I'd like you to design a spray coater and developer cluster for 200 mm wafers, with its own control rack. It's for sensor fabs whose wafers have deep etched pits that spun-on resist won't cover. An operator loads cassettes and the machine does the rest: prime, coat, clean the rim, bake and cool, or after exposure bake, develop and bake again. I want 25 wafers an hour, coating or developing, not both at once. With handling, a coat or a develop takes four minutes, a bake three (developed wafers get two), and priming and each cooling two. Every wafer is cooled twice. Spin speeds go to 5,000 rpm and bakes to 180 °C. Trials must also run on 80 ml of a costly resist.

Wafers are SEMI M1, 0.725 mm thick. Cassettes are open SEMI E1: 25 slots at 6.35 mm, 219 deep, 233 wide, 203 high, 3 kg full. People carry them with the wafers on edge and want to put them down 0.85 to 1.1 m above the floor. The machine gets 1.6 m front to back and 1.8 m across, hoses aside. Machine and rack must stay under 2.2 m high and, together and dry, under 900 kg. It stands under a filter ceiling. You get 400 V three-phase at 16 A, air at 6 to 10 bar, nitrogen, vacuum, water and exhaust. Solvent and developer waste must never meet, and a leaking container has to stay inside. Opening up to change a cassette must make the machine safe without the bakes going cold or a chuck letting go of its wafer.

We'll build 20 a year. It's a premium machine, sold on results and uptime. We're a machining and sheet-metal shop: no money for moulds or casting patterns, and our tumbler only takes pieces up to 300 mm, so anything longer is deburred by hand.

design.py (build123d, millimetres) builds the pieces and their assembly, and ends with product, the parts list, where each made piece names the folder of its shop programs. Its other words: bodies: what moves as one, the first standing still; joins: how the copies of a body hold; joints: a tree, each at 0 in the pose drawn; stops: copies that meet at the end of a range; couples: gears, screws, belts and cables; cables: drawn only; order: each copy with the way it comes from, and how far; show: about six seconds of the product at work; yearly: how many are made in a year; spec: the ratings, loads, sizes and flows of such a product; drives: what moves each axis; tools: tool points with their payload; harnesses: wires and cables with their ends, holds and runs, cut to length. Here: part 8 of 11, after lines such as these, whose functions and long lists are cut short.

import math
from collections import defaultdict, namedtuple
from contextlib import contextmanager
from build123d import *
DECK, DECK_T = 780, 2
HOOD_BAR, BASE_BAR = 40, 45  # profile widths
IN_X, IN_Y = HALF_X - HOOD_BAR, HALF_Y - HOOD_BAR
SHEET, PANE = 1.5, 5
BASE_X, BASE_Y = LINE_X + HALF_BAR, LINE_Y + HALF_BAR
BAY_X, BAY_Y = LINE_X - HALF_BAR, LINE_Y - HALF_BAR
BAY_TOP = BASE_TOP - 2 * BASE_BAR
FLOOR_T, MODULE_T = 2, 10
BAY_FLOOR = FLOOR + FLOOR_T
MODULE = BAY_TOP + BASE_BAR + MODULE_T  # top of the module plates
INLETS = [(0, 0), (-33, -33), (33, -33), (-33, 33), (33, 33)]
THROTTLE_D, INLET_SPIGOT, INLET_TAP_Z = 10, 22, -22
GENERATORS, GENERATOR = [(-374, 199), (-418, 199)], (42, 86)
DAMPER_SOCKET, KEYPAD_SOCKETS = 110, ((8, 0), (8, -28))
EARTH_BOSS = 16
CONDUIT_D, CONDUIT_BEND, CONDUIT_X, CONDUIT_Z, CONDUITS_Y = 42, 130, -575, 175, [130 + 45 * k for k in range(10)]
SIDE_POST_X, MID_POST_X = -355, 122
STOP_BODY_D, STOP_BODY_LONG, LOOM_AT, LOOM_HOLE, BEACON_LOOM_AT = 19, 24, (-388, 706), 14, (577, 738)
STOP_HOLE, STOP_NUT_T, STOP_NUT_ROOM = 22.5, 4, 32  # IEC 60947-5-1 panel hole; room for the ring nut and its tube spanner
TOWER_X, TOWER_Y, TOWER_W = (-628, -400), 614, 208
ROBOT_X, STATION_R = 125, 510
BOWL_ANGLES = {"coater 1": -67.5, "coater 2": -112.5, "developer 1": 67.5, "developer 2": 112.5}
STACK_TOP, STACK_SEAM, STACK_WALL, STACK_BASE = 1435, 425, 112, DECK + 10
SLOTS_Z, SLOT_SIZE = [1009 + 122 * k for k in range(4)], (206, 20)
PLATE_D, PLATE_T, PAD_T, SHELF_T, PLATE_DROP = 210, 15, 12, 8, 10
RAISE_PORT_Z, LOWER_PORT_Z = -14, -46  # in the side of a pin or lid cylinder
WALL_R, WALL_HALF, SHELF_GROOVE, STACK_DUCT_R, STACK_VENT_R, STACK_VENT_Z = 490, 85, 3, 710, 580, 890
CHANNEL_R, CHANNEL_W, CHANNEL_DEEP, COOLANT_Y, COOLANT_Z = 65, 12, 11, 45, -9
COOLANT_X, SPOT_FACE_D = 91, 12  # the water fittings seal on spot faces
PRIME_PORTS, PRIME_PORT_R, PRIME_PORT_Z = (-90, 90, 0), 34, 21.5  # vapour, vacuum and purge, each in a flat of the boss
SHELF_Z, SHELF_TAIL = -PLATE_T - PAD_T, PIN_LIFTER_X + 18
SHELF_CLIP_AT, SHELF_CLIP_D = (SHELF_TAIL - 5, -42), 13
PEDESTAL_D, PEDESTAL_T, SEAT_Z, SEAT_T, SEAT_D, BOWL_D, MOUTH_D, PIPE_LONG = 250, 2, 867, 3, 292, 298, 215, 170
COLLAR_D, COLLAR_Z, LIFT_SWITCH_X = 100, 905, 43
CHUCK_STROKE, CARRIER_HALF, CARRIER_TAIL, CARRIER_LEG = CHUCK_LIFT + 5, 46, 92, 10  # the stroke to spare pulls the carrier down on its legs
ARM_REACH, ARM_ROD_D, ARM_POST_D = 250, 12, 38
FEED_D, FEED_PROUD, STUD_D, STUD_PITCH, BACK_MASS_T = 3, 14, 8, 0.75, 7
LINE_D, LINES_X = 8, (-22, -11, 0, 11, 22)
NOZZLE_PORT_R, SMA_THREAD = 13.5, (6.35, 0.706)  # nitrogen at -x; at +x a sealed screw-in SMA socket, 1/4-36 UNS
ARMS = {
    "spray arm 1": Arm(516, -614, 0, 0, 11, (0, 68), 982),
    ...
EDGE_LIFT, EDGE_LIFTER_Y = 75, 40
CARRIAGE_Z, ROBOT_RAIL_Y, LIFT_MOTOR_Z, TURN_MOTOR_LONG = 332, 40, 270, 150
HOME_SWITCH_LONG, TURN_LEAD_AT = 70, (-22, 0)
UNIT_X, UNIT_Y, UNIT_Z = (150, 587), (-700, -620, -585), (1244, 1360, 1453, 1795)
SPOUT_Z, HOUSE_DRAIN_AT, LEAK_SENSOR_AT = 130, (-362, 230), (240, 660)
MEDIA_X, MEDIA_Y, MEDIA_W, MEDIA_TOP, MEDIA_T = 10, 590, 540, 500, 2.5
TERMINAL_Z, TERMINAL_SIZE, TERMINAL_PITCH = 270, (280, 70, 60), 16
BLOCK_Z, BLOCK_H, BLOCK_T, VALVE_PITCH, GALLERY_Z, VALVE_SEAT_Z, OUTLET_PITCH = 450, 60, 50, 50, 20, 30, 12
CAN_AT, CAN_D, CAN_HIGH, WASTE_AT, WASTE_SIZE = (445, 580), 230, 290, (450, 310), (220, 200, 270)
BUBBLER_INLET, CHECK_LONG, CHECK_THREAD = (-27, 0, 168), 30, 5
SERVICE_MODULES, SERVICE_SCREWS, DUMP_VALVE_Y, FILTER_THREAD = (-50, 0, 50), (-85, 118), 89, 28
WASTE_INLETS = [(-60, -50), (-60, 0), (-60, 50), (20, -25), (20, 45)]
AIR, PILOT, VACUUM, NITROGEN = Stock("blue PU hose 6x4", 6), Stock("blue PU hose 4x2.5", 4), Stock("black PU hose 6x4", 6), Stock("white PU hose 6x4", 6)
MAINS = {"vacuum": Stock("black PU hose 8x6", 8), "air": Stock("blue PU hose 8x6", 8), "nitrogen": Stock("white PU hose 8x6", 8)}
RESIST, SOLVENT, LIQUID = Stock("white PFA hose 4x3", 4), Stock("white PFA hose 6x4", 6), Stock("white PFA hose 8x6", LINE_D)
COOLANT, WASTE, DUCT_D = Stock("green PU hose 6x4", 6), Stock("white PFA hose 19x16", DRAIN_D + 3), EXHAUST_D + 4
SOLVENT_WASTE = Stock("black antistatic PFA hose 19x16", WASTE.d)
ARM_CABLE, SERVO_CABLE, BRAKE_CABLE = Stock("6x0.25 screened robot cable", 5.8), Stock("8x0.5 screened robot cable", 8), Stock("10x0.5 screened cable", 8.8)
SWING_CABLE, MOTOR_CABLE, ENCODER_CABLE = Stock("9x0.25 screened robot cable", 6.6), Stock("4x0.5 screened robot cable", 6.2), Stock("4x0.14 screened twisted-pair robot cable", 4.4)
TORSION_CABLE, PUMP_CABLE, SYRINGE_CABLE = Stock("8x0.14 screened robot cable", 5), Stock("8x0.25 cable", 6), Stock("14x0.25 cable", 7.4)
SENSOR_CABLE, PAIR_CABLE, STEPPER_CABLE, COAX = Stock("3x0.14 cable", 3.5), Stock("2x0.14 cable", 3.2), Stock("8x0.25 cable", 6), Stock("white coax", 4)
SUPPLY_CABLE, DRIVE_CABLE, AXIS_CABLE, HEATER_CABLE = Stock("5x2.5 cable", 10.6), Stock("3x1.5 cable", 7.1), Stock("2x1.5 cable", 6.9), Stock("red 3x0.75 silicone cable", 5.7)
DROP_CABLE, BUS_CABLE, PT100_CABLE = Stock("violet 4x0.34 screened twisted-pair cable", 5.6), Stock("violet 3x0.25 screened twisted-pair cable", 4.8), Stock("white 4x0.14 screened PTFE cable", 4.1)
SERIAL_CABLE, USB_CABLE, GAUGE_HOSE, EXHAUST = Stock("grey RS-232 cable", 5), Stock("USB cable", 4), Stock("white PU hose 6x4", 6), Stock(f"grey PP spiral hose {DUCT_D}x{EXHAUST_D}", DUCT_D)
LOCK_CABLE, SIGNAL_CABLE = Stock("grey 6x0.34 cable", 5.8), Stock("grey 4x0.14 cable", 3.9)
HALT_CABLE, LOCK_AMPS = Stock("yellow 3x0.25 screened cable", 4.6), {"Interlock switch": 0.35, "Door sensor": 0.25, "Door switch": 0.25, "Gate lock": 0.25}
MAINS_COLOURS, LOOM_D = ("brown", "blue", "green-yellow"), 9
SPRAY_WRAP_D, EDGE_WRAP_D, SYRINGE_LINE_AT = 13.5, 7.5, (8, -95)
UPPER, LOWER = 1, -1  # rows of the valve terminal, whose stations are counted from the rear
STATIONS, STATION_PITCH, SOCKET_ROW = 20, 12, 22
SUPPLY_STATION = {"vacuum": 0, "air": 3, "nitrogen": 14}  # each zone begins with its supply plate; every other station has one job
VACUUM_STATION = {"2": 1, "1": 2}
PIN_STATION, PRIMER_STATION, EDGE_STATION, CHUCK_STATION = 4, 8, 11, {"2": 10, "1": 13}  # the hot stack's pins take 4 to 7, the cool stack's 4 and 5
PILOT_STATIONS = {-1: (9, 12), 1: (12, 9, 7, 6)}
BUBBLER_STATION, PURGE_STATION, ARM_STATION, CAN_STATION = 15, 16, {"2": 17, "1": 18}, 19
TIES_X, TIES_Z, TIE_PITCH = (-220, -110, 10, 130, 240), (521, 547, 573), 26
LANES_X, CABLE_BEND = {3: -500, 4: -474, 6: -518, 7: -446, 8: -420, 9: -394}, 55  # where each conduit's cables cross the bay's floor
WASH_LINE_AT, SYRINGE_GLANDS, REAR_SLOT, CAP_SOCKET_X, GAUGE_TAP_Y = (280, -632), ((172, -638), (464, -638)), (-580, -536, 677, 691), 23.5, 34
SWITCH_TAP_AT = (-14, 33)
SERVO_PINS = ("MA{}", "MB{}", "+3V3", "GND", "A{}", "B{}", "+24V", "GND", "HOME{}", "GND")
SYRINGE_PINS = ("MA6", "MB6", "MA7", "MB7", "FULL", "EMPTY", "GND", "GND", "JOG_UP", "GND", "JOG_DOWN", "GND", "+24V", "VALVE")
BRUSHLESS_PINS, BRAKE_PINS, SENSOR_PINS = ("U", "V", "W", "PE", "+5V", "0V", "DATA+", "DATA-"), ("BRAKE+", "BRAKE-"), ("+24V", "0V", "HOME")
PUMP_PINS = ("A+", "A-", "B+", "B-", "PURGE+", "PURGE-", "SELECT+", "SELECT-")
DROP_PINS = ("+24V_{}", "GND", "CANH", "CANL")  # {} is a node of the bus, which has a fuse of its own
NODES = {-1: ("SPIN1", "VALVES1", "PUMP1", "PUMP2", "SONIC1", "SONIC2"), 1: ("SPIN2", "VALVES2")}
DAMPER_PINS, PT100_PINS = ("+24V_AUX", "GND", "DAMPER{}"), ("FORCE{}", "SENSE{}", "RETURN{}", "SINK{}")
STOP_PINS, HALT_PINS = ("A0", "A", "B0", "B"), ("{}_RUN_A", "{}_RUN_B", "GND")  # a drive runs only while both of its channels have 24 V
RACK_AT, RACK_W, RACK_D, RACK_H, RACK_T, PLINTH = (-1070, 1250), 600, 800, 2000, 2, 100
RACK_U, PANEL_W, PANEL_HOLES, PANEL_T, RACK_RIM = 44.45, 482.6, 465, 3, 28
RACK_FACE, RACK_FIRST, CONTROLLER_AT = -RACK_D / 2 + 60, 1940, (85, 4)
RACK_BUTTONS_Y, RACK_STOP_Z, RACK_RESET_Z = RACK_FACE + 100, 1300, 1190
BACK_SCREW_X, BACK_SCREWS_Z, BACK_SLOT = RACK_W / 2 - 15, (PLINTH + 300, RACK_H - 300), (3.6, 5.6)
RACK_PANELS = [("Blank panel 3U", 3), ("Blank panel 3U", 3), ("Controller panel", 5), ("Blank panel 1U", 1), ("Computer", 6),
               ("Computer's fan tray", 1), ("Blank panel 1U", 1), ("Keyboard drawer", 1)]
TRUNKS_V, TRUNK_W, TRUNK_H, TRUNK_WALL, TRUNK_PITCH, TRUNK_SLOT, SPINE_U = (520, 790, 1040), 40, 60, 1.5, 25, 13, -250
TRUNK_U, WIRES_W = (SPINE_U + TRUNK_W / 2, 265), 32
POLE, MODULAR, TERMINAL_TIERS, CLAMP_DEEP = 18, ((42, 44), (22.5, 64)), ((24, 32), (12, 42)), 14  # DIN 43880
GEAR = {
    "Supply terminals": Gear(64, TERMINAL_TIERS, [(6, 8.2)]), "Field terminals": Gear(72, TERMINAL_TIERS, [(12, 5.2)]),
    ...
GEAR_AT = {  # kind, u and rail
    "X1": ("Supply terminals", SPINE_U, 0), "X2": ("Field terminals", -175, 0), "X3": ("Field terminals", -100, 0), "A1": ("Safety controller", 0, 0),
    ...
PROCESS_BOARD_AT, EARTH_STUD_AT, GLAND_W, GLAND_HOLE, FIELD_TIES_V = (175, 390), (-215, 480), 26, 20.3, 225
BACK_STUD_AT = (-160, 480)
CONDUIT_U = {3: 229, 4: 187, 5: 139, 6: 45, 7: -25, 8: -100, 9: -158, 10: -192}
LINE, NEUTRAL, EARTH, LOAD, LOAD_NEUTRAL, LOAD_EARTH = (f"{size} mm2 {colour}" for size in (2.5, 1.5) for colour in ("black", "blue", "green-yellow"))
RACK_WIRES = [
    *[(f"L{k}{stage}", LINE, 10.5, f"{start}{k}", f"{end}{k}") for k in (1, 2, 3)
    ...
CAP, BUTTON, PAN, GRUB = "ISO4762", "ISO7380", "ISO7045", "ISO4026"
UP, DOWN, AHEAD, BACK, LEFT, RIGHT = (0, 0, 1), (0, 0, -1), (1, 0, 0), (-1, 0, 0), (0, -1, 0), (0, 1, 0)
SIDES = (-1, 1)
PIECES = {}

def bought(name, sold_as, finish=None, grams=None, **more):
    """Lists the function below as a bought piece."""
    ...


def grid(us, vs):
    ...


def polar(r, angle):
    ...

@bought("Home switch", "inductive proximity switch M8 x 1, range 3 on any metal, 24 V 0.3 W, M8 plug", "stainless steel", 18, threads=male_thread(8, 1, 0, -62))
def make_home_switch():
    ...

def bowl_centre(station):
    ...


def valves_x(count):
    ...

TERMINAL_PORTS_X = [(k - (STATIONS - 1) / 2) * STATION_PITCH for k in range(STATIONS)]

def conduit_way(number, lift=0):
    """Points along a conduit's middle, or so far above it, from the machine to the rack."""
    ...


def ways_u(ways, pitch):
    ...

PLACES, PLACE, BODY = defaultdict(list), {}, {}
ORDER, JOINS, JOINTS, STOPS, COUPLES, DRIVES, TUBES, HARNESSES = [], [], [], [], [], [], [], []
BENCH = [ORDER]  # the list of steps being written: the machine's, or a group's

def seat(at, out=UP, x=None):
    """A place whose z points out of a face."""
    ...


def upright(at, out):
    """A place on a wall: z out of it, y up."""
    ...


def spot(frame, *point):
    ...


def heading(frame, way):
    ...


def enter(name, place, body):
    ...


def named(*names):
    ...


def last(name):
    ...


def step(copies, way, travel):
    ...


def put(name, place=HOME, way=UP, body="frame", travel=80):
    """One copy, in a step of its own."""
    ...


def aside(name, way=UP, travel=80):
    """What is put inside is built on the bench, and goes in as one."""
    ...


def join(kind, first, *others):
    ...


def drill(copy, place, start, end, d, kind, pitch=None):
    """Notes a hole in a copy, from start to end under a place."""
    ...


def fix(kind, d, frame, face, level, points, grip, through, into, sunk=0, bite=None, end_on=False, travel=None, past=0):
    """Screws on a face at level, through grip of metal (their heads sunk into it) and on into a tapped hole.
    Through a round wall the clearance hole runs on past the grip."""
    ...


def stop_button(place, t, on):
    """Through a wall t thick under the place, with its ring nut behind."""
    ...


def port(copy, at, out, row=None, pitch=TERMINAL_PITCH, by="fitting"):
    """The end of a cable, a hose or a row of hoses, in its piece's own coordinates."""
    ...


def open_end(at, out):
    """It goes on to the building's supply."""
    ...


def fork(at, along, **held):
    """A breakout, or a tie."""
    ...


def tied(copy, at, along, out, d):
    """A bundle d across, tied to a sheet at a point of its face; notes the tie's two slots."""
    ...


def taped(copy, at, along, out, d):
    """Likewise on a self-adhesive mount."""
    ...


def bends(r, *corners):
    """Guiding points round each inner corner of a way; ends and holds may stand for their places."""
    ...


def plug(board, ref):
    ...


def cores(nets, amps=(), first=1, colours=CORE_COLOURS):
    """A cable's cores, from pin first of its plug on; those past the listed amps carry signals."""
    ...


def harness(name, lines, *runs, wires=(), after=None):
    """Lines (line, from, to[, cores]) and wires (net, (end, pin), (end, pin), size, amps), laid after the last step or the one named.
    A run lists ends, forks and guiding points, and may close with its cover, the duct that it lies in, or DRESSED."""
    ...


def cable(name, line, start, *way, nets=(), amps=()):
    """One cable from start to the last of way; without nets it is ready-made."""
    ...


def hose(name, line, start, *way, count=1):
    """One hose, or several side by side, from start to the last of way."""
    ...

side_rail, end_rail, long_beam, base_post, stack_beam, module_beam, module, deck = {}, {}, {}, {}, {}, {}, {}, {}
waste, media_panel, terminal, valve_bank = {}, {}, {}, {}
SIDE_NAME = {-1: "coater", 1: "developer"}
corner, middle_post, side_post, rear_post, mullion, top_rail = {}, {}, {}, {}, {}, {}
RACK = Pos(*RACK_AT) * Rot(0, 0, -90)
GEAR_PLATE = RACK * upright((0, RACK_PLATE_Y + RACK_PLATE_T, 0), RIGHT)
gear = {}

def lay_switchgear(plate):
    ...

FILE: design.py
def lay_rack():
    sideways, frontways = (heading(RACK, way) for way in (AHEAD, LEFT))
    for k in reversed(range(len(CONDUITS_Y))):
        bought(f"Conduit {k + 1}", "corrugated PA conduit NW36 with snap-in fitting", "black plastic", 540 - 28 * k)
        join("snap", "Conduit plate-1", put(f"Conduit {k + 1}", Pos(0, CONDUITS_Y[k]), BACK, travel=120))
    with aside("rack", travel=120):
        plinth = put("Rack plinth", RACK * seat((0, 0, PLINTH), DOWN))
        sides = [put("Rack side", RACK * upright((-RACK_W / 2, 0, (RACK_H + PLINTH) / 2), AHEAD))]
        uprights = [put("Rack upright", RACK * Pos(0, 0, (RACK_FIRST + PLINTH + 10) / 2) * Rot(0, 90 - 90 * s, 0), sideways) for s in SIDES]
        plate = put("Rack mounting plate", RACK, sideways)
        roof = put("Rack roof", RACK * seat((0, 0, RACK_H), DOWN))
        sides.append(put("Rack button side", RACK * upright((RACK_W / 2, 0, (RACK_H + PLINTH) / 2), BACK) * Rot(0, 0, 180), sideways))
        for side, post in zip(sides, uprights):
            join("weld", side, plinth, roof, post, plate)  # MIG stitches
        stop_at, reset_at = (RACK * upright((RACK_W / 2, RACK_BUTTONS_Y, z), AHEAD) for z in (RACK_STOP_Z, RACK_RESET_Z))
        for at, d in ((stop_at, STOP_HOLE), (reset_at, 16)):
            drill(sides[1], at, 0, RACK_T, d, "clear")
        stop_button(stop_at, RACK_T, sides[1])
        join("clamp", sides[1], put("Safety reset", reset_at, sideways))  # by its own collar, which is not drawn
        join("weld", put("Rack front", RACK, frontways), *uprights)
        join("snap", put("Supply gland", Pos(spot(GEAR_PLATE, SPINE_U, PLINTH, GLAND_W))), plinth)
        lay_switchgear(plate)
        z, panels = RACK_FIRST, {}
        for name, units in RACK_PANELS:
            at, z = RACK * upright((0, RACK_FACE, z - units * RACK_U / 2), LEFT), z - units * RACK_U
            if name not in PIECES:
                continue
            panels[name] = put(name, at, frontways, travel=380)
            if name == "Computer":
                BENCH[-1][-1]["put"] += [enter(part, at, "frame") for part in ("Disc drive", "Drive cage", "Reset button")]
            hole = units * RACK_U / 2 - (6.35 if units == 1 else 38.1)
            for s, post in zip(SIDES, uprights):
                fix(PAN, 6, at, "+z", PANEL_T, grid([s * PANEL_HOLES / 2], (-hole, hole)), PANEL_T, panels[name], post, bite=9)
        at = PLACE[panels["Controller panel"]] * Pos(*CONTROLLER_AT, PANEL_T)
        unit, *_ = step([enter("Robot controller", at, "frame"), *[enter("Controller handle", at * Pos(x, 0), "frame") for x in (-95, 95)]], frontways, 420)
        fix(PAN, 6, at, "+z", 3, grid((-126, 126), (-51, 51)), 3, unit, panels["Controller panel"], bite=9)
    lay_rack_wiring()
    lay_supply_and_data()
    lay_robot_cables(unit)


def lay_rack_back():
    with aside("rack back", heading(RACK, RIGHT)):
        back, stud = put("Rack back", RACK), put("Earth stud", RACK * upright((-BACK_STUD_AT[0], RACK_D / 2, BACK_STUD_AT[1]), LEFT), heading(RACK, LEFT))
        join("weld", back, stud)
    start, lug = clamps("X2", "_", [7]), earth_lug(stud, DOWN)
    harness("back earth", [], (start, on_plate(-172, 330, 65), on_plate(-165, 270, 125), lug), wires=[("PE", (start, 7), (lug, 1), EARTH, 0)], after="@rack")
    for s, side in zip(SIDES, named("Rack side", "Rack button side")):
        fix(BUTTON, 3, RACK, "+y", RACK_D / 2 + SHEET, grid([s * BACK_SCREW_X], BACK_SCREWS_Z), SHEET, back, side, bite=5)


# ---------------------------------------------------------------- layout: hoses and cables


def work_port(side, number, row=0, count=1):
    """Ports in a valve terminal's back: both of one station, or one row of count stations from number on."""
    at = (-side * (TERMINAL_PORTS_X[number] + (count - 1) * STATION_PITCH / 2), row * TERMINAL_PITCH / 2, 0)
    return port(terminal[side], at, DOWN, *(((-side, 0, 0), STATION_PITCH) if row else (RIGHT,)))


def station_socket(side, number):
    """Over a station's ports, for its cylinder's position switch."""
    return {**port(terminal[side], (-side * TERMINAL_PORTS_X[number], SOCKET_ROW, 0), DOWN, by="M8 4"), "fitted_in_place": True, "keyed": "label"}


def switch_nets(name):
    return "+24V", f"{name} up", "GND", f"{name} down"


def lay_lift_switch(name, side, number, cylinder, stroke, *way):
    lead = port(cylinder, (LIFT_SWITCH_X, 0, -stroke - 36), DOWN, by="lead")
    cable(f"{name} switch", SIGNAL_CABLE, station_socket(side, number), *way, lead, nets=switch_nets(name))


def top_port(side, number):
    return port(terminal[side], (-side * TERMINAL_PORTS_X[number], TERMINAL_SIZE[1] / 2, 24), RIGHT)


def outlet(side, x):
    return port(valve_bank[side], (x, BLOCK_H / 2, VALVE_SEAT_Z + 3), RIGHT)


def panel_tie(side, column, row, d, outside=False):
    """A bundle d across, tied along a media panel."""
    return fork((TIES_X[column], side * (MEDIA_Y + d / 2 if outside else MEDIA_Y - MEDIA_T - d / 2), TIES_Z[row]), AHEAD, tie=media_panel[side])


def floor_tie(x, y, along, d):
    return tied("Bay floor-1", (x, y, BAY_FLOOR), along, UP, d)


def rear_tie(y, z, along, d):
    """On the inner face of the collector plate or the damper plate."""
    return tied("Damper plate-1" if y > 0 else "Collector plate-1", (2 - BAY_X, y, z), along, AHEAD, d)


def terminal_socket(side, end, z, by):
    """In the rear or front end of a valve terminal."""
    return {**port(terminal[side], (-side * end * TERMINAL_SIZE[0] / 2, z, 10), (-side * end, 0, 0), by=by), "fitted_in_place": True, "keyed": "label"}


def lay_drain(side, inlet, *points):
    can = port(waste[side], (*WASTE_INLETS[inlet], WASTE_SIZE[2] + 20), UP)
    hose(f"drain {len(PLACES['Drain pipe'])}", SOLVENT_WASTE if side < 0 else WASTE, port(last("Drain pipe"), (0, 0, -PIPE_LONG), DOWN), *points, can)


def lay_exhaust_switch_lines():
    """Each duct that serves a bowl or a stack has a pressure switch of its own, at the upper port of a supply plate."""
    blocks = [port(copy, (INLETS[1][0], 70, INLET_TAP_Z), RIGHT) for copy in named("Inlet block")]
    caps = [port(copy, (*SWITCH_TAP_AT, -70), DOWN) for copy in named("Damper cap")]
    for duct, side, plate, *way in (
        ("coater 1", -1, "air", blocks[0], (-535, -188, 712), (-480, -183, 650), (-300, -200, 480), (-130, -400, 300)),
        ("coater 2", -1, "vacuum", blocks[1], (-535, -385, 712), (-470, -470, 620), (-330, -530, 340)),
        ("developer 2", 1, "vacuum", caps[0], (-380, 480, 400), (-200, 470, 300)),
        ("developer 1", 1, "air", caps[1], (-400, 400, 430), (-190, 430, 310)),
        ("stacks", 1, "nitrogen", caps[2], (-330, 225, 370), (-50, 380, 290)),
    ):
        hose(f"{duct} exhaust switch", GAUGE_HOSE, *way, work_port(side, SUPPLY_STATION[plate], UPPER))


def lay_bay_lines():
    for k, (medium, line) in enumerate(MAINS.items()):
        hose(f"{medium} inlet", line, open_end((-BASE_X - 20, 55 + 14 * k, 150), AHEAD), port("Service unit-1", (22, SERVICE_MODULES[k], 50), AHEAD))
        for s in SIDES:
            hose(f"{SIDE_NAME[s]} {medium} main", line, port("Service unit-1", (s * 11, SERVICE_MODULES[k], 70), UP), work_port(s, SUPPLY_STATION[medium], LOWER))
    for k, (s, number) in enumerate([(s, number) for s in SIDES for number in PILOT_STATIONS[s]], 1):
        hose(f"pilot {k}", PILOT, top_port(s, number), port(f"Dispense valve-{k}", (0, -19, 20), LEFT))
    lay_exhaust_switch_lines()
    spout = port(waste[1], (-WASTE_SIZE[0] / 2 - 20, 0, SPOUT_Z), BACK)
    hose("house drain", WASTE, spout, (0, 260, BAY_FLOOR + SPOUT_Z - 15), (-290, HOUSE_DRAIN_AT[1], BAY_FLOOR + SPOUT_Z - 30), (*HOUSE_DRAIN_AT, BAY_FLOOR), open_end((*HOUSE_DRAIN_AT, 20), UP))
    hose("rinse water", LIQUID, port("Water coupling-1", (0, 0, -18), DOWN), (-400, 590, 480), (-300, 612, BLOCK_Z), port("Filter capsule-3", (0, 0, 86), UP))
    for k in (1, 2):
        hose(f"resist bottle {k}", RESIST, port(f"Resist bottle-{k}", (0, 0, 205), UP), port(f"Dosing pump-{k}", (0, -18, 65), LEFT))
        hose(f"purge {k}", RESIST, port(f"Dosing pump-{k}", (-11, 18, 65), RIGHT), (-380, -665 + 5 * k, 650), open_end((-BASE_X - 8, -570 + 12 * k, 682), AHEAD))
        keypad, motor = port(f"Pump controller-{k}", (*KEYPAD_SOCKETS[0], 0), DOWN, by="M12 8"), port(f"Dosing pump-{k}", (12, -21, 25), LEFT, by="lead")
        harness(f"pump {k}", [(PUMP_CABLE, keypad, motor, cores([f"PUMP{k}_{net}" for net in PUMP_PINS], [0.8] * 4 + [0.1] * 4))],
                (keypad, (-330, -605, 400 - 10 * k), motor))


def lay_can_lines(side):
    liquid, gas = (port(last("Pressure can"), (-50, y, CAN_HIGH + 18), BACK) for y in (0, 15))
    hose(f"{SIDE_NAME[side]} can liquid", LIQUID, liquid, port(f"Filter capsule-{SIDES.index(side) + 1}", (0, 0, 86), UP))
    hose(f"{SIDE_NAME[side]} can gas", NITROGEN, top_port(side, CAN_STATION), (270, side * 610, 410), gas)


def lay_spinner_lines(name, side):
    number, x = name[-1], bowl_centre(name)[0]
    hose(f"{name} chuck air", AIR, work_port(side, CHUCK_STATION[number]), port(last("Chuck cylinder body"), (0, 0, -CHUCK_STROKE - 36), DOWN, AHEAD), count=2)
    lay_lift_switch(f"{name} chuck", side, CHUCK_STATION[number], last("Chuck cylinder body"), CHUCK_STROKE)
    hose(f"{name} vacuum", VACUUM, work_port(side, VACUUM_STATION[number], UPPER), (x - 115, 490, 365) if name == "developer 1" else (x - 40, side * 430, 350), port(last("Spin motor case"), (0, 0, -160), DOWN))
    lay_drain(side, {"1": 1 + side, "2": 1}[number], *[(x - 60, 380, 580)][:side + 1])


def lay_arm_lines(name, arm, on_rod):
    """The lines slide in the module plate's window as the arm lifts and swings; their slack hangs under it."""
    side, number = 1 if arm.y > 0 else -1, name[-1]
    lay_drain(side, {"1": 4, "2": 1 - side}.get(number, 3))
    down = [(*spot(on_rod, 0, -85, 0)[:2], DECK + 120), *[(arm.x - 10, arm.y + side * 66, z) for z in (MODULE, BAY_TOP - 20)]]
    column = {"1": 4, "2": 1}.get(number)
    under_block = {-1: [(-75, -600, 480), (-50, -597, 385), (50, -597, 372)], 1: [(-40, 655, 500), (-40, 655, 410), (0, 597, 385), (60, 597, 370)]}[side] * (number == "2")
    if name.startswith("develop"):  # two lines of developer, two of rinse water, one of nitrogen
        inlets, held = port(last("Tail manifold"), (0, -95, 12), DOWN, AHEAD, LINES_X[1] - LINES_X[0]), panel_tie(side, column, 2, 18, True)
        valves = [outlet(side, x + e * OUTLET_PITCH / 2) for x, e in grid(valves_x(4)[int(number) - 1::2], SIDES)]
        gas = top_port(side, ARM_STATION[number])
        harness(name, [(SOLVENT, valve, inlets) for valve in (*valves, gas)], (inlets, *down, held, "white spiral"), *[(held, valve) for valve in valves], (held, *under_block, gas))
        for k, x in enumerate(LINES_X, 1):
            comb = fork(spot(on_rod, x, 95, 23), heading(on_rod, RIGHT), by=last("Tube comb"))
            hose(f"{name} line {k}", SOLVENT, port(last("Tail manifold"), (x, -50, 23), RIGHT), comb, port(last("Head manifold"), (x, ARM_REACH - 44, 23), LEFT))
    elif name.startswith("spray"):
        clamp, held = fork(spot(on_rod, 0, -85, 0), DOWN, by=last("Tail clamp")), panel_tie(side, column, 2, SPRAY_WRAP_D, True)
        head = fork(spot(on_rod, 0, ARM_REACH - 15, 45), heading(on_rod, (0, -0.6, 0.8)))
        resist, gas, piezo = port(last("Feed tube"), (0, 0, FEED_PROUD), UP), *(port(last("Nozzle housing"), (x, 0, 0), UP, by=by) for x, by in ((-NOZZLE_PORT_R, "fitting"), (NOZZLE_PORT_R, "SMA")))
        pump, valve = port(f"Dosing pump-{number}", (0, 18, 65), RIGHT), top_port(side, ARM_STATION[number])
        generator = port(f"Ultrasonic generator-{number}", (0, 20, -110), DOWN, by="BNC")
        harness(name, [(RESIST, pump, resist), (MAINS["nitrogen"], valve, gas), (COAX, generator, piezo)], *[(end, head) for end in (resist, gas, piezo)],
                (head, spot(on_rod, 0, 95, 110), clamp, *down, held, "white spiral"), (held, pump), (held, *under_block, valve),
                (held, *[panel_tie(side, 0, 1, COAX.d, True)][:2 - int(number)], (-300, -610, 500), (-380, -500, 300), generator))
    else:
        hose("edge lift air", AIR, work_port(side, EDGE_STATION), port(last("Edge cylinder body"), (0, 0, -EDGE_LIFT - 36), DOWN, AHEAD), count=2)
        lay_lift_switch("edge lift", side, EDGE_STATION, last("Edge cylinder body"), EDGE_LIFT)
        needle, valve = port(last("Edge needle"), (0, 0, 22), UP), outlet(side, valves_x(2)[0])
        harness(name, [(SOLVENT, valve, needle)], (needle, spot(on_rod, 0, 95, 65), fork(spot(on_rod, 0, -85, 0), DOWN, by=last("Edge tail clamp")), *down, (90, -665, 570), (20, -655, 570), valve, "white spiral"))


def lay_primer_lines(side, duct):
    """Vapour, vacuum and purge rise as one bundle to a notch in the third shelf; only the loops above it move with the lid."""
    lid, shelf = "Priming lid-1", "Stack shelf-3"
    sources = port("Bubbler-1", (-21, 15, 168), BACK), port("Primer ejector-1", (0, 11, 25), RIGHT), port("Purge check valve-1", (0, 0, CHECK_LONG), UP)
    mouths = [port(lid, (*polar(PRIME_PORT_R, angle), PRIME_PORT_Z), (*polar(1, angle), 0)) for angle in PRIME_PORTS]
    loops = ([(175, -58, -50), (120, -68, 20), (40, -70, 20)], [(200, -5, -95), (195, 35, -40), (120, 65, 20), (40, 70, 20)],
             [(190, -42, -60), (180, -45, 10), (130, -44, 30), (75, -14, 20)])
    gathered = fork(duct[0], UP)
    held = fork(spot(PLACE[shelf], *SHELF_CLIP_AT, SHELF_Z - SHELF_T / 2), UP, by=shelf)
    harness("primer", [(SOLVENT, *ends) for ends in zip(sources, mouths)], (sources[0], gathered), (sources[1], (-505, -170, 620), gathered), (sources[2], gathered),
            (gathered, duct[1], spot(PLACE[shelf], 185, SHELF_CLIP_AT[1], -170), held, "ties"), *[(held, *[spot(PLACE[lid], *at) for at in loop], mouth) for loop, mouth in zip(loops, mouths)])


def lay_stack_lines(side, place, kind, count):
    """Air and switch cables for the pins, with the primer's lines or cooling water; all come up the duct at the back."""
    def duct(y, r=0):
        return [spot(place, STACK_DUCT_R + r, y, z) for z in (DECK - 70, STACK_BASE)]

    cylinders = named("Pin cylinder body", "Lid cylinder body")[-count:]
    valves, lifters = work_port(side, PIN_STATION, UPPER, count), [port(cylinder, (-20, 10, RAISE_PORT_Z), RIGHT) for cylinder in cylinders]
    forks = [fork(spot(place, STACK_DUCT_R - 5, -20, z - 95), UP) for z in SLOTS_Z[:count - 1]]
    lines, start, branches = [(PILOT, valves, lifter) for lifter in lifters], [valves], list(zip([*forks, forks[-1]], lifters))
    if kind == "hot":  # the lid's cylinder takes both ports of its station
        lowering = work_port(side, PIN_STATION + count - 1, LOWER), port(cylinders[-1], (-20, 10, LOWER_PORT_Z), RIGHT)
        start.append(fork((-75, side * 480, 295), (-0.6, -side * 0.77, 0.2)))
        lines.append((PILOT, *lowering))
        branches += [(lowering[0], start[1]), (forks[-1], lowering[1])]
    harness(f"{kind} stack air", lines, (*start, *duct(-14), *forks, "ties"), *branches)
    sockets, leads = [station_socket(side, PIN_STATION + k) for k in range(count)], [port(lifter["on"], (20, 13, -40), RIGHT, by="lead") for lifter in lifters]
    gathered, forks = fork((-90, side * 470, 340), (-0.8, -side * 0.48, 0.36)), [fork(spot(place, STACK_DUCT_R - 8, 32, z - 70), UP) for z in SLOTS_Z[:count - 1]]
    harness(f"{kind} stack switches", [(SIGNAL_CABLE, *ends, cores(switch_nets(f"{kind} plate {k} pins"))) for k, ends in enumerate(zip(sockets, leads), 1)],
            *[(socket, gathered) for socket in sockets], (gathered, *duct(-10, -15), *forks, "ties"), *zip([*forks, forks[-1]], leads))
    if kind == "hot":
        hose("bubbler gas", NITROGEN, work_port(side, BUBBLER_STATION, LOWER), (-150, -430, 265), (-350, -345, 295), port("Bubbler check valve-1", (0, 0, CHECK_LONG), UP))
        hose("ejector air", AIR, work_port(side, PRIMER_STATION, UPPER), (-300, -400, 350), (-470, -120, 470), port("Primer ejector-1", (0, 11, 50), RIGHT))
        lay_primer_lines(side, duct(8))
        lay_heater_cables(place)
    else:
        for k, (plate, y) in enumerate(grid(("Cool plate-1", "Cool plate-2"), (-COOLANT_Y, COOLANT_Y))):
            outside = [(-745, 585 + 8 * k, 260), (-690 - 8 * k, 625 + 16 * k, 560), (-BAY_X + 10, 618 + 8 * k, 560 + 12 * k)]
            held = taped("Damper plate-1", (2 - BAY_X, 450, 570 + 12 * k), LEFT, AHEAD, COOLANT.d)
            hose(f"cooling water {k + 1}", COOLANT, open_end((-690, 800 + 8 * k, 4), BACK), (-770 - 8 * k, 700, 30), *outside, held, *duct(y / 5, 6 + k // 2 * 10), spot(PLACE[plate], 205, y * 0.8, -60),
                 port(plate, (COOLANT_X, y, COOLANT_Z), AHEAD))


def lay_tower_cables(side, spin_drive, board):
    """Down through the tower's base and along the media panel, to this side's spinners and arms."""
    def base(y, x=-540):
        return [(x, side * TOWER_Y + y, z) for z in (DECK + 60, BAY_TOP)]

    for k, name in enumerate(name for name in BOWL_ANGLES if SIDE_NAME[side] in name):
        power, encoder = ({**port(spin_drive, (-25 + 30 * k, -80, z), LEFT, by=by), "keyed": "label"} for z, by in ((100, "M17 4"), (124, "M8 4")))
        motor, split = port(f"Spin motor case-{list(BOWL_ANGLES).index(name) + 1}", (-side * 21, 21, -125), DOWN, by="lead"), fork(base(-30 - 15 * k)[0], DOWN)
        nets = [f"{name} {net}" for net in BRUSHLESS_PINS]
        feedback = [[net, pin, str(int(pin) + 4), *rest] for net, pin, _, *rest in cores(nets[4:])]
        harness(f"{name} motor", [(MOTOR_CABLE, power, motor, cores(nets[:4], [2.8] * 3)), (ENCODER_CABLE, encoder, motor, feedback)], (power, split), (encoder, split),
                (split, base(-30 - 15 * k)[1], *[panel_tie(side, column, 1 - k, 10) for column in ((0, 2), (0,))[k]], (motor["at"][0] - 50, side * 500, 490), motor, "ties"))

    ties = [panel_tie(side, column, 2, d) for column, d in ((0, 16), (2, 12), (4, 11))]
    root = fork(base(15)[0], DOWN)
    lines, runs = [], [(root, base(15)[1], *ties, "ties")]
    stages = iter(range(1, 6))
    for name, arm in [(name, arm) for name, arm in ARMS.items() if arm.y * side > 0]:
        count, held = list(ARMS).index(name) + 1, ties[{"1": 2, "2": 0}.get(name[-1], 1)]
        stage = next(stages)
        socket, nets = plug(board, f"J{stage + 2}"), [pin.format(stage) for pin in SERVO_PINS]
        motor = {**port(f"Swing motor case-{count}", (0, -18, -70), LEFT, by="JST PH 9"), "exit": list(DOWN)}
        lines.append((SWING_CABLE, socket, motor, cores(nets[:9], [1.7] * 2)))
        runs += [(socket, root), (held, *[(arm.x - 22, arm.y + side * 46, z) for z in (BAY_TOP - 40, DECK)], motor, "spiral")]
        if name != "edge arm":
            stage = next(stages)
            socket, nets = plug(board, f"J{stage + 2}"), [pin.format(stage) for pin in SERVO_PINS]
            motor, switch = port(f"Lift motor case-{count}", (0, 0, -75), DOWN, by="JST PH 6"), port(f"Home switch-{count + 1}", (0, 0, -HOME_SWITCH_LONG), DOWN, by="M8 3")
            switch["after"] = switch["on"]  # plugged on the bench, before the motor goes in beside it
            under = fork((*motor["at"][:2], MODULE - MODULE_T), UP)
            lines += [(ARM_CABLE, socket, motor, cores(nets[:6], [0.9] * 2)), (SENSOR_CABLE, socket, switch, cores(nets[6:9], first=7))]
            runs += [(socket, root), (held, under, "ties"), (under, motor), (under, switch)]
    harness(f"{SIDE_NAME[side]} arm motors", lines, *runs)
    if side < 0:
        socket, joint_half = plug(board, "J8"), syringe_joint(BACK, "syringe unit")
        harness("syringe feed", [(SYRINGE_CABLE, socket, joint_half, cores(SYRINGE_PINS, [1] * 4))], (joint_half, panel_tie(side, 0, 0, SYRINGE_CABLE.d, True), *base(45, -555)[::-1], socket))


def syringe_joint(way, other):
    """The plug pair on the media panel, where the syringe unit parts from the machine."""
    return {"on": media_panel[-1], "by": "Micro-Fit 2x7", "at": [TIES_X[1], -MEDIA_Y - 5, TIES_Z[0]], "out": list(way), "row": list(UP), "mates": f"{other}.X1", "fitted_in_place": True}


def lay_syringe_cables():
    """Up the middle post and through the tray, to the slide, the jog buttons and the refill valve, which draws from a bottle behind the machine."""
    socket, (entry, gland) = syringe_joint(AHEAD, "syringe feed"), SYRINGE_GLANDS
    slide, valve = port("Syringe slide-1", (-46, -14, 1453), DOWN, by="lead"), port("Refill valve-1", (-15, 0, 26), BACK, by="JST PH 2")
    buttons = [port(f"Jog button-{k}", (0, 0, -20), DOWN, by="lead") for k in (1, 2)]
    mounts = [fork((MID_POST_X + HOOD_BAR / 2 + 5, -IN_Y - 10, z), UP, by="tape", on=middle_post[-1]) for z in (860, 1070)]
    box, in_tray = fork((entry[0] - 25, entry[1] - 10, UNIT_Z[0] - 65), (0.5, 0.3, 0.8)), fork((400, -650, 1300), AHEAD)
    lines = [(STEPPER_CABLE, socket, slide, cores(SYRINGE_PINS[:8], [1] * 4))]
    lines += [(PAIR_CABLE, socket, end, cores(SYRINGE_PINS[k:k + 2], [0.2] * 2 * (end is valve), k + 1)) for k, end in zip((8, 10, 12), (*buttons, valve))]
    harness("syringe unit", lines, (socket, panel_tie(-1, 2, 0, 10, True), (ROBOT_X + 5, -690, MODULE), *mounts, box, "ties"),
            (box, valve), (box, (*entry, UNIT_Z[0]), in_tray, (*gland, UNIT_Z[1]), slide), *[(in_tray, button) for button in buttons])
    mounts = [fork((MID_POST_X - HOOD_BAR / 2 - RESIST.d / 2, -IN_Y - 10, z), UP, by="tape", on=middle_post[-1]) for z in (860, 1080)]
    hose("syringe refill", RESIST, open_end((-BASE_X - 8, -570, 682), AHEAD), (-420, -690, 640), (0, -700, 650), (ROBOT_X - 25, -690, MODULE), *mounts, port("Refill valve-1", (-18, -10, 66), BACK))


def lay_robot_cables(controller):
    """Turn and reach hang in loops from the carriage; the reach motor's cable twists in the turn motor's hollow shaft."""
    def feed(k, name, line, by, end, nets, amps):
        socket = {**port(controller, (40 * k - 60, -40, -330), DOWN, by=by), "fitted_in_place": True}
        return line, socket, end, cores([f"robot {name} {net}" for net in nets], [amps] * 3)

    def to_rack(k, conduit, y, d):
        way, held = conduit_way(conduit, (0, 0, -6, 6)[k]), taped("Computer-1", spot(PLACE["Computer-1"], 80 + 25 * k, -150, -300), UP, AHEAD, d)
        turn = (*held["at"][:2], way[-1][2])
        return taped("Bay floor-1", (-230, y, BAY_FLOOR), BACK, UP, d), (-370, y, CONDUIT_Z), *way, *bends(80, way[-1], (way[-1][0], *turn[1:]), turn, held), held

    x, y, _ = PLACE["Robot stay-2"].position
    lift, switch = port("Robot lift motor-1", (0, 30, -95), RIGHT, by="lead"), port("Home switch-1", (0, 0, -HOME_SWITCH_LONG), DOWN, by="M8 3")
    lines = [feed(0, "lift", BRAKE_CABLE, "M17 12", lift, BRUSHLESS_PINS + BRAKE_PINS, 4.5), feed(1, "home", SENSOR_CABLE, "M8 3", switch, SENSOR_PINS, 0.05)]
    way, behind = to_rack(0, 1, 115, 12), fork(spot(PLACE[controller], -40, -270, -415), UP)
    harness("robot lift", lines, (lift, (40, 135, 170), way[0]), (switch, (0, -135, 175), way[0]), (*way, behind, "ties"), *[(behind, line[1]) for line in lines])

    line = feed(2, "turn", SERVO_CABLE, "M17 9", port("Turn motor case-1", (*TURN_LEAD_AT, -TURN_MOTOR_LONG), DOWN, by="lead"), BRUSHLESS_PINS, 2.4)
    held = fork((x, y + 12.5 + SERVO_CABLE.d / 2, 500), UP, tie="Robot stay-2")
    harness("robot turn", [line], (line[2], (ROBOT_X + 25, 55, 200), (ROBOT_X + 85, 135, 270), held, (100, 135, 560), *to_rack(2, 2, 140, SERVO_CABLE.d), line[1]))

    line = feed(3, "reach", TORSION_CABLE, "M12 8", port("Reach motor case-1", (0, 0, -125), DOWN, by="lead"), BRUSHLESS_PINS, 1.3)
    gripped, held = fork((ROBOT_X, 0, CARRIAGE_Z + 6), DOWN, by="Carriage plate-1"), fork((x + 12.5 + TORSION_CABLE.d / 2, y, 520), UP, tie="Robot stay-2")
    harness("robot reach", [line], (line[2], gripped, (ROBOT_X + 55, 35, 200), held, (130, 150, 600), *to_rack(3, 2, 160, TORSION_CABLE.d), line[1]))


# ---------------------------------------------------------------- layout: supply, bus and safety circuit


def clamps(tag, row, ways):
    """Ferrules in some ways of a rail unit's top (^) or bottom (_) row, or of its top (*) or bottom (,) control row."""
    _, tiers, rows = GEAR[GEAR_AT[tag][0]]
    (high, deep), us, s = tiers[row in "*,"], ways_u(*rows[row in "*,"]), -1 if row in "_," else 1
    end = port(gear[tag], (sum(us[k - 1] for k in ways) / len(ways), s * high, deep - CLAMP_DEEP), (0, s, 0), by="ferrule")
    return {**end, "pins": {str(k): spot(PLACE[gear[tag]], us[k - 1], s * high, deep - CLAMP_DEEP) for k in ways}}


def on_plate(u, v, w=WIRES_W):
    return spot(GEAR_PLATE, u, v, w)


def plate_tie(u, v, d, along=DOWN):
    return tied("Rack mounting plate-1", on_plate(u, v, 0), along, AHEAD, d)

def earth_lug(stud, out):
    return {"on": stud, "by": "ring M6", "at": spot(PLACE[stud], 0, 0, 4), "out": list(out), "row": heading(PLACE[stud], UP)}


def to_machine(conduit, d, u=None, lift=0):
    """From a tie at the mounting plate's foot, through the plinth and a conduit."""
    held, way = plate_tie(CONDUIT_U[conduit] if u is None else u, FIELD_TIES_V, d), conduit_way(conduit, lift)[::-1]
    (x, y, _), (mouth, _, z) = held["at"], way[0]
    return held, *bends(CABLE_BEND, held, (x, y, z), (mouth, y, z), way[0]), *way


def across_bay(conduit, d, *ys):
    """On from the conduit's mouth along its lane, with a tie at each y."""
    x, y = LANES_X[conduit], CONDUITS_Y[conduit - 1]
    ties = [floor_tie(x, at, RIGHT if at > y else LEFT, d) for at in ys]
    return *to_machine(conduit, d), *bends(min(CABLE_BEND, x - CONDUIT_X - 20), (CONDUIT_X, y, CONDUIT_Z), (x, y, CONDUIT_Z - 10), ties[0]), *ties


def holds_of(way):
    return [item for item in way if isinstance(item, dict)]


def lay_rack_wiring():
    """Each row of terminals is led through the nearest slot into a duct; the riser joins the three ducts."""
    def parts(terminal_name):
        return terminal_name[:3], int(terminal_name[3:])

    ways = defaultdict(set)
    for row, way in (parts(name) for wire in RACK_WIRES for name in wire[3:]):
        ways[row].add(way)
    ends = {"PC.": port("Computer-1", (-150, -90, -300), DOWN, by="C13"), "RC.": port("Robot controller-1", (-85, 45, -330), DOWN, by="C13")}
    ends = {row: {**end, "keyed": "label"} for row, end in ends.items()}
    ends["RS."] = port("Robot controller-1", (-30, 45, -330), DOWN, AHEAD, by="pluggable 3.81 3")
    ends["S1."], ends["S2."] = port("Stop button-1", (0, 0, -STOP_BODY_LONG), DOWN, RIGHT, 3, "lead"), port("Safety reset-1", (0, 0, -20), DOWN, RIGHT, 5, "solder")
    entries = [defaultdict(list) for _ in TRUNKS_V]
    for row, e in zip(("J1.", "J3."), SIDES):
        ends[row] = plug("Process board-1", row[:2])
        entries[0][PROCESS_BOARD_AT[0] + e * 2 * TRUNK_PITCH].append((ends[row], -1))
    for row in [row for row in ways if row not in ends]:
        (_, u, rail), below = GEAR_AT[row[:2]], row[2] == "_"
        ends[row] = clamps(row[:2], row[2], sorted(ways[row]))
        if u != SPINE_U:
            entries[rail - below][u].append((ends[row], 1 if below else -1))

    spine = [fork(on_plate(SPINE_U, v - 25), UP) for v in TRUNKS_V[:2]]
    runs = [(ends["X1^"], spine[0]), (*spine, "Riser duct-1")]
    for k, (v, entry) in enumerate(zip(TRUNKS_V, entries)):
        us = sorted(entry)
        forks = {u: fork(on_plate(u - 18, v), RIGHT) for u in us if u < us[-1] or len(entry[u]) > 1 or k == 2}
        runs += [(spine[k], forks[us[0]], f"Wire duct-{k + 1}") if k < 2 else (spine[1], *bends(25, spine[1], on_plate(SPINE_U, v), on_plate(0, v)), forks[us[0]], "Riser duct-1"),
                 (*forks.values(), f"Wire duct-{k + 1}")]
        runs += [(*([forks[u]] if u in forks else [forks[us[-2]], on_plate(u - 18, v)]), on_plate(u, v + s * TRUNK_W / 2), end) for u in us for end, s in entry[u]]
    over = fork(on_plate(150, 1190, -90), BACK)
    runs += [(forks[max(forks)], *bends(18, on_plate(0, v), on_plate(150, v), on_plate(150, 1190)), *bends(50, on_plate(150, v), on_plate(150, 1190), over), over, "sleeve"),
             (over, ends["PC."], "sleeve"), (over, on_plate(90, 1400, -150), ends["RC."], "sleeve"), (over, on_plate(50, 1400, -140), ends["RS."], "sleeve")]
    out_at, wall_u = -200, RACK_T - RACK_W / 2
    on_wall = taped("Rack button side-1", on_plate(wall_u, 1190, -200), BACK, RIGHT, 8), fork(on_plate(wall_u + 45, (RACK_STOP_Z + RACK_RESET_Z) / 2, -370), BACK)
    runs += [(forks[min(forks)], on_plate(out_at + 2 * TRUNK_PITCH, v + TRUNK_W / 2), on_plate(out_at, 1160, -20), *on_wall, "sleeve"), *[(on_wall[1], ends[row]) for row in ("S1.", "S2.")]]
    terminals = lambda names: [(ends[row], way) for row, way in map(parts, names)]
    harness("rack", [], *runs, wires=[(net, *pair, size, amps) for net, size, amps, *names in RACK_WIRES for pair in zip(terminals(names), terminals(names[1:]))])


def lay_supply_and_data():
    inlet, gland = clamps("X1", "_", range(1, 6)), fork(spot(PLACE["Supply gland-1"], 0, 0, 15), DOWN, by="Supply gland-1")
    building = open_end(on_plate(SPINE_U, SUPPLY_CABLE.d / 2, 260), BACK)
    harness("supply", [(SUPPLY_CABLE, inlet, building, cores(("L1", "L2", "L3", "N", "PE"), (10.5, 10.5, 5.8, 7, 0), colours=("brown", "black", "grey", "blue")))],
            (inlet, gland, *bends(CABLE_BEND, gland, on_plate(SPINE_U, SUPPLY_CABLE.d / 2, GLAND_W), building), building))

    start, lug = clamps("X1", "^", [6]), earth_lug("Earth stud-1", DOWN)
    harness("rack earth", [], (start, lug), wires=[("PE", (start, 6), (lug, 1), EARTH, 0)])
    stud = put("Earth boss", Pos(CONDUIT_X + 24, CONDUITS_Y[-1] + 65, BAY_FLOOR + 2 + EARTH_BOSS))
    join("weld", "Conduit plate-1", stud)
    start, lug = clamps("X1", "_", [6]), earth_lug(stud, AHEAD)
    harness("machine earth", [], (start, *to_machine(10, 5, -215, -9), (-482, 567, CONDUIT_Z - 10), lug), wires=[("PE", (start, 6), (lug, 1), "6 mm2 green-yellow", 0)])

    socket = lambda x, y, by: port("Computer-1", (x, y, -300), DOWN, AHEAD, by=by)
    cable("robot data", SERIAL_CABLE, socket(170, 90, "D-sub 9"), on_plate(-170, 1490, -130), port("Robot controller-1", (85, 45, -330), DOWN, AHEAD, by="D-sub 9"))
    cable("keyboard", USB_CABLE, socket(190, -90, "USB-A"), on_plate(-190, 1110, -180), port("Keyboard drawer-1", (190, 0, -300), DOWN, by="lead"))
    u, v = PROCESS_BOARD_AT
    cable("computer bus", BUS_CABLE, plug("Process board-1", "J2"), on_plate(u + 50, v + 28, 62), *[plate_tie(278, z, BUS_CABLE.d, UP) for z in (580, 740, 900)],
          on_plate(278, 1080, 4), on_plate(240, 1230, -50), socket(-150, 20, "D-sub 9"), nets=("CANH", "CANL", "GND"))
    for core, pin in zip(HARNESSES[-1]["cables"][0]["cores"], "723"):  # CiA 303
        core[2] = pin


def lay_heater_cables(place):
    """Power and Pt100 leads take conduits of their own, and rise apart behind the shelves."""
    def climb(name, conduit, start, d, y, duct_at, riser_at, lead_y, line, nets_of):
        way, held = across_bay(conduit, d, 100, y + 190), rear_tie(y, 450, UP, d)
        forks = [fork(spot(place, *riser_at, z - 125), UP) for z in SLOTS_Z[:3]]
        leads = [port(f"Heater pad-{k}", (120, lead_y, SHELF_Z + 7), AHEAD, by="lead") for k in range(1, 5)]
        harness(name, [(line, start, lead, nets_of(k)) for k, lead in enumerate(leads, 1)],
                (start, *way, (LANES_X[conduit], y + 50, 200), held, *[spot(place, *duct_at, z) for z in (DECK - 70, STACK_BASE)], *forks, "ties"), *zip([*forks, forks[-1]], leads))

    climb("heaters", 8, clamps("X3", "_", range(1, 13)), 14, -305, (STACK_DUCT_R + 16, -4), (STACK_DUCT_R + 22, 8), 42, HEATER_CABLE,
          lambda k: cores((f"HEATER{k}_L", "N protected", "PE"), (3.5, 3.5, 0), 3 * k - 2, MAINS_COLOURS))
    climb("plate sensors", 3, plug("Process board-1", "J7"), 10, -270, (STACK_DUCT_R - 16, 8), (STACK_DUCT_R - 20, 56), 54, PT100_CABLE,
          lambda k: cores([pin.format(k) for pin in PT100_PINS], first=4 * k - 3))


def tower_hole(side, x, y):
    return [(x, side * TOWER_Y + y, z) for z in (BAY_TOP + 30, DECK + 20)]


def lay_tower_power(side, spin_drive, board):
    """Mains and safe stop for the spin drive, and 24 V for the axis board and the dump valve; the bus goes on from drive to board."""
    number, first, d = SIDES.index(side) + 1, 8 if side < 0 else 1, 12
    start, split = clamps("X2", "_", range(first, first + 5)), fork((-515, side * TOWER_Y + 44, DECK + 60), UP)
    if side < 0:
        way = *across_bay(9, d, 330, 90, -160, -400), (LANES_X[9], -540, 200), rear_tie(-590, 430, UP, d), rear_tie(-590, 590, UP, d)
    else:
        way = *to_machine(10, d, lift=3), (-505, 555, 235), rear_tie(590, 470, UP, d), (-520, 640, 560)
    mains, inlet = port(spin_drive, (-25, -80, 40), LEFT, UP, by="pluggable 5.08 3"), plug(board, "J1")
    lines = [(DRIVE_CABLE, start, mains, cores((f"SPIN{number}_L", "N protected", "PE"), (3.5, 3.5, 0), first, MAINS_COLOURS)),
             (AXIS_CABLE, start, inlet, cores(("+24V_AXES switched>SUPPLY", "GND"), (4, 4), first + 3, ("red", "white")))]
    runs = [(start, *way, *tower_hole(side, -522, 42), split, "ties"), (split, (-468, side * TOWER_Y + 10, 905), mains), (split, inlet)]
    if side < 0:
        dump = port("Service unit-1", (0, DUMP_VALVE_Y, 66), UP, AHEAD, 5, "screw")
        lines.append((AXIS_CABLE, start, dump, cores(("+24V_AXES switched", "GND"), (0.2, 0.2), first + 3, ("red", "white"))))
        runs.append((holds_of(way)[2], (LANES_X[9], 10, 210), (-420, 5, 310), dump))
    first = 6 if side < 0 else 1
    output, halt = clamps("A1", ",", range(first, first + 3)), {**port(spin_drive, (0, -60, 135), UP, AHEAD, by="pluggable 3.81 3"), "keyed": "label"}
    lines.append((HALT_CABLE, output, halt, cores([pin.format(f"SPIN{number}") for pin in HALT_PINS], first=first)))
    runs += [(output, on_plate(-70, 295 + 8 * side, 62), way[0]), (split, (-590, side * TOWER_Y - 20, 930), halt)]
    harness(f"{SIDE_NAME[side]} tower power", lines, *runs)
    cable(f"{SIDE_NAME[side]} tower bus", BUS_CABLE, plug(board, "J2"), (-505, side * TOWER_Y + 30, 1205), port(spin_drive, (-25, 80, 70), RIGHT, UP, by="pluggable 3.81 3"), nets=("CANH", "CANL", "GND"))


def drops(side, start, sockets, amps):
    """One cable with 24 V and the bus to each node."""
    return [(DROP_CABLE, start, socket, cores([pin.format(node) for pin in DROP_PINS], [load] * 2, 4 * k + 1)) for k, (node, socket, load) in enumerate(zip(NODES[side], sockets, amps))]


def to_spin_drive(side, spin_drive):
    return *tower_hole(side, -560, -12), (-606, side * TOWER_Y - 45, 960), port(spin_drive, (0, -30, 135), UP, AHEAD, by="pluggable 3.81 4")


def lay_coater_bus(spin_drive):
    """Along the collector plate to the pump controllers and generators, and on to the valve terminal and the tower."""
    start, drive_way, valves = plug("Process board-1", "J6"), to_spin_drive(-1, spin_drive), terminal_socket(-1, -1, -20, "M12 4")
    pumps = [{**port(f"Pump controller-{k}", (*KEYPAD_SOCKETS[1], 0), DOWN, by="M12 5"), "keyed": "label"} for k in (1, 2)]
    generators = [{**port(f"Ultrasonic generator-{k}", (0, GENERATOR[1] / 2, -75), RIGHT, UP, by="pluggable 3.81 4"), "keyed": "label"} for k in (1, 2)]
    way = across_bay(4, 17, 95, -20)
    ties = [rear_tie(-230, 310, LEFT, 17), rear_tie(-480, 310, LEFT, 10), rear_tie(-660, 430, UP, 6), rear_tie(-660, 590, UP, 6)]
    harness("coater bus", drops(-1, start, [drive_way[-1], valves, *pumps, *generators], (0.3, 0.9, 1.3, 1.3, 0.7, 0.7)),
            (start, *way, *ties[:2], "ties"), (*ties[1:], *drive_way), (ties[0], (-560, -150, 310), (-505, -114, 335), pumps[0]),
            *[(ties[0], end) for end in (pumps[1], *generators)], (ties[1], (-330, -MEDIA_Y - 10, TERMINAL_Z - 20), valves))


def lay_developer_bus(spin_drive):
    """Up the damper plate to the dampers, and on to the valve terminal and the tower."""
    start, drive_way, valves = plug("Process board-1", "J5"), to_spin_drive(1, spin_drive), terminal_socket(1, -1, -20, "M12 4")
    dampers = [{**port(f"Exhaust damper-{k}", (0, DAMPER_SOCKET, 0), DOWN, by="M8 3"), "keyed": "label"} for k in range(1, 6)]
    ties = [rear_tie(301, 400, UP, 14), rear_tie(420, 535, RIGHT, 11), rear_tie(550, 535, RIGHT, 10)]
    lines = [(SENSOR_CABLE, start, socket, cores([pin.format(k) for pin in DAMPER_PINS], [0.1] * 2, 6 + 3 * k)) for k, socket in enumerate(dampers, 1)]
    harness("developer bus", drops(1, start, [drive_way[-1], valves], (0.3, 0.8)) + lines,
            (start, *to_machine(5, 14), (-510, 305, 235), *ties, "ties"), (ties[2], *drive_way), (ties[2], (-420, MEDIA_Y + 15, 330), valves),
            *zip((ties[2], ties[1], ties[0], ties[0], ties[0]), dampers))


def lay_cover_lines(side, count, shell):
    """The fans' leads and the gauges' tubes hang from a tower's cover, and are led down through its base as it is lowered."""
    first, y = len(PLACES["Fan"]) - count + 1, side * TOWER_Y
    for k in range(count):
        fan, aside_y = f"Fan-{first + k}", y + 62 + 14 * (count - 1 - k)
        held = [taped(shell, (TOWER_X[0] + SHEET, aside_y, z), DOWN, AHEAD, PAIR_CABLE.d) for z in (1200, 950)]
        cable(f"fan {first + k}", PAIR_CABLE, port(fan, (46, -25, 12), AHEAD, by="lead"), *held, *tower_hole(side, -563, 18 + 8 * (count - 1 - k))[::-1],
              (-500, side * (MEDIA_Y + 25 + 6 * k), 440), (-330, side * (MEDIA_Y + 10), TERMINAL_Z + 22 - 18 * k), terminal_socket(side, -1, 22 - 18 * k, "M8 3"),
              nets=(f"FAN{first + k}", "GND"), amps=[0.13] * 2)
        tap = port(f"Inlet block-{k + 1}", (INLETS[-1][0], 70, INLET_TAP_Z), RIGHT) if side < 0 else port("Damper cap-1", (0, GAUGE_TAP_Y, -70), DOWN)
        held = [taped(shell, (TOWER_X[0] + SHEET, y - 82 + 14 * k, z), DOWN, AHEAD, GAUGE_HOSE.d) for z in (1120, 920)]
        rail = [taped(end_rail["Upper", -1], (-BAY_X, at, BAY_TOP + 50 - 14 * k), RIGHT, AHEAD, GAUGE_HOSE.d) for at in (-510, -335)[:2 - k] if side < 0]
        hose(f"gauge {first + k}", GAUGE_HOSE, port(f"Gauge-{first + k}", (-25, -25, -40), DOWN), *held, *tower_hole(side, -560, -42 + 10 * k)[::-1], *rail, tap)
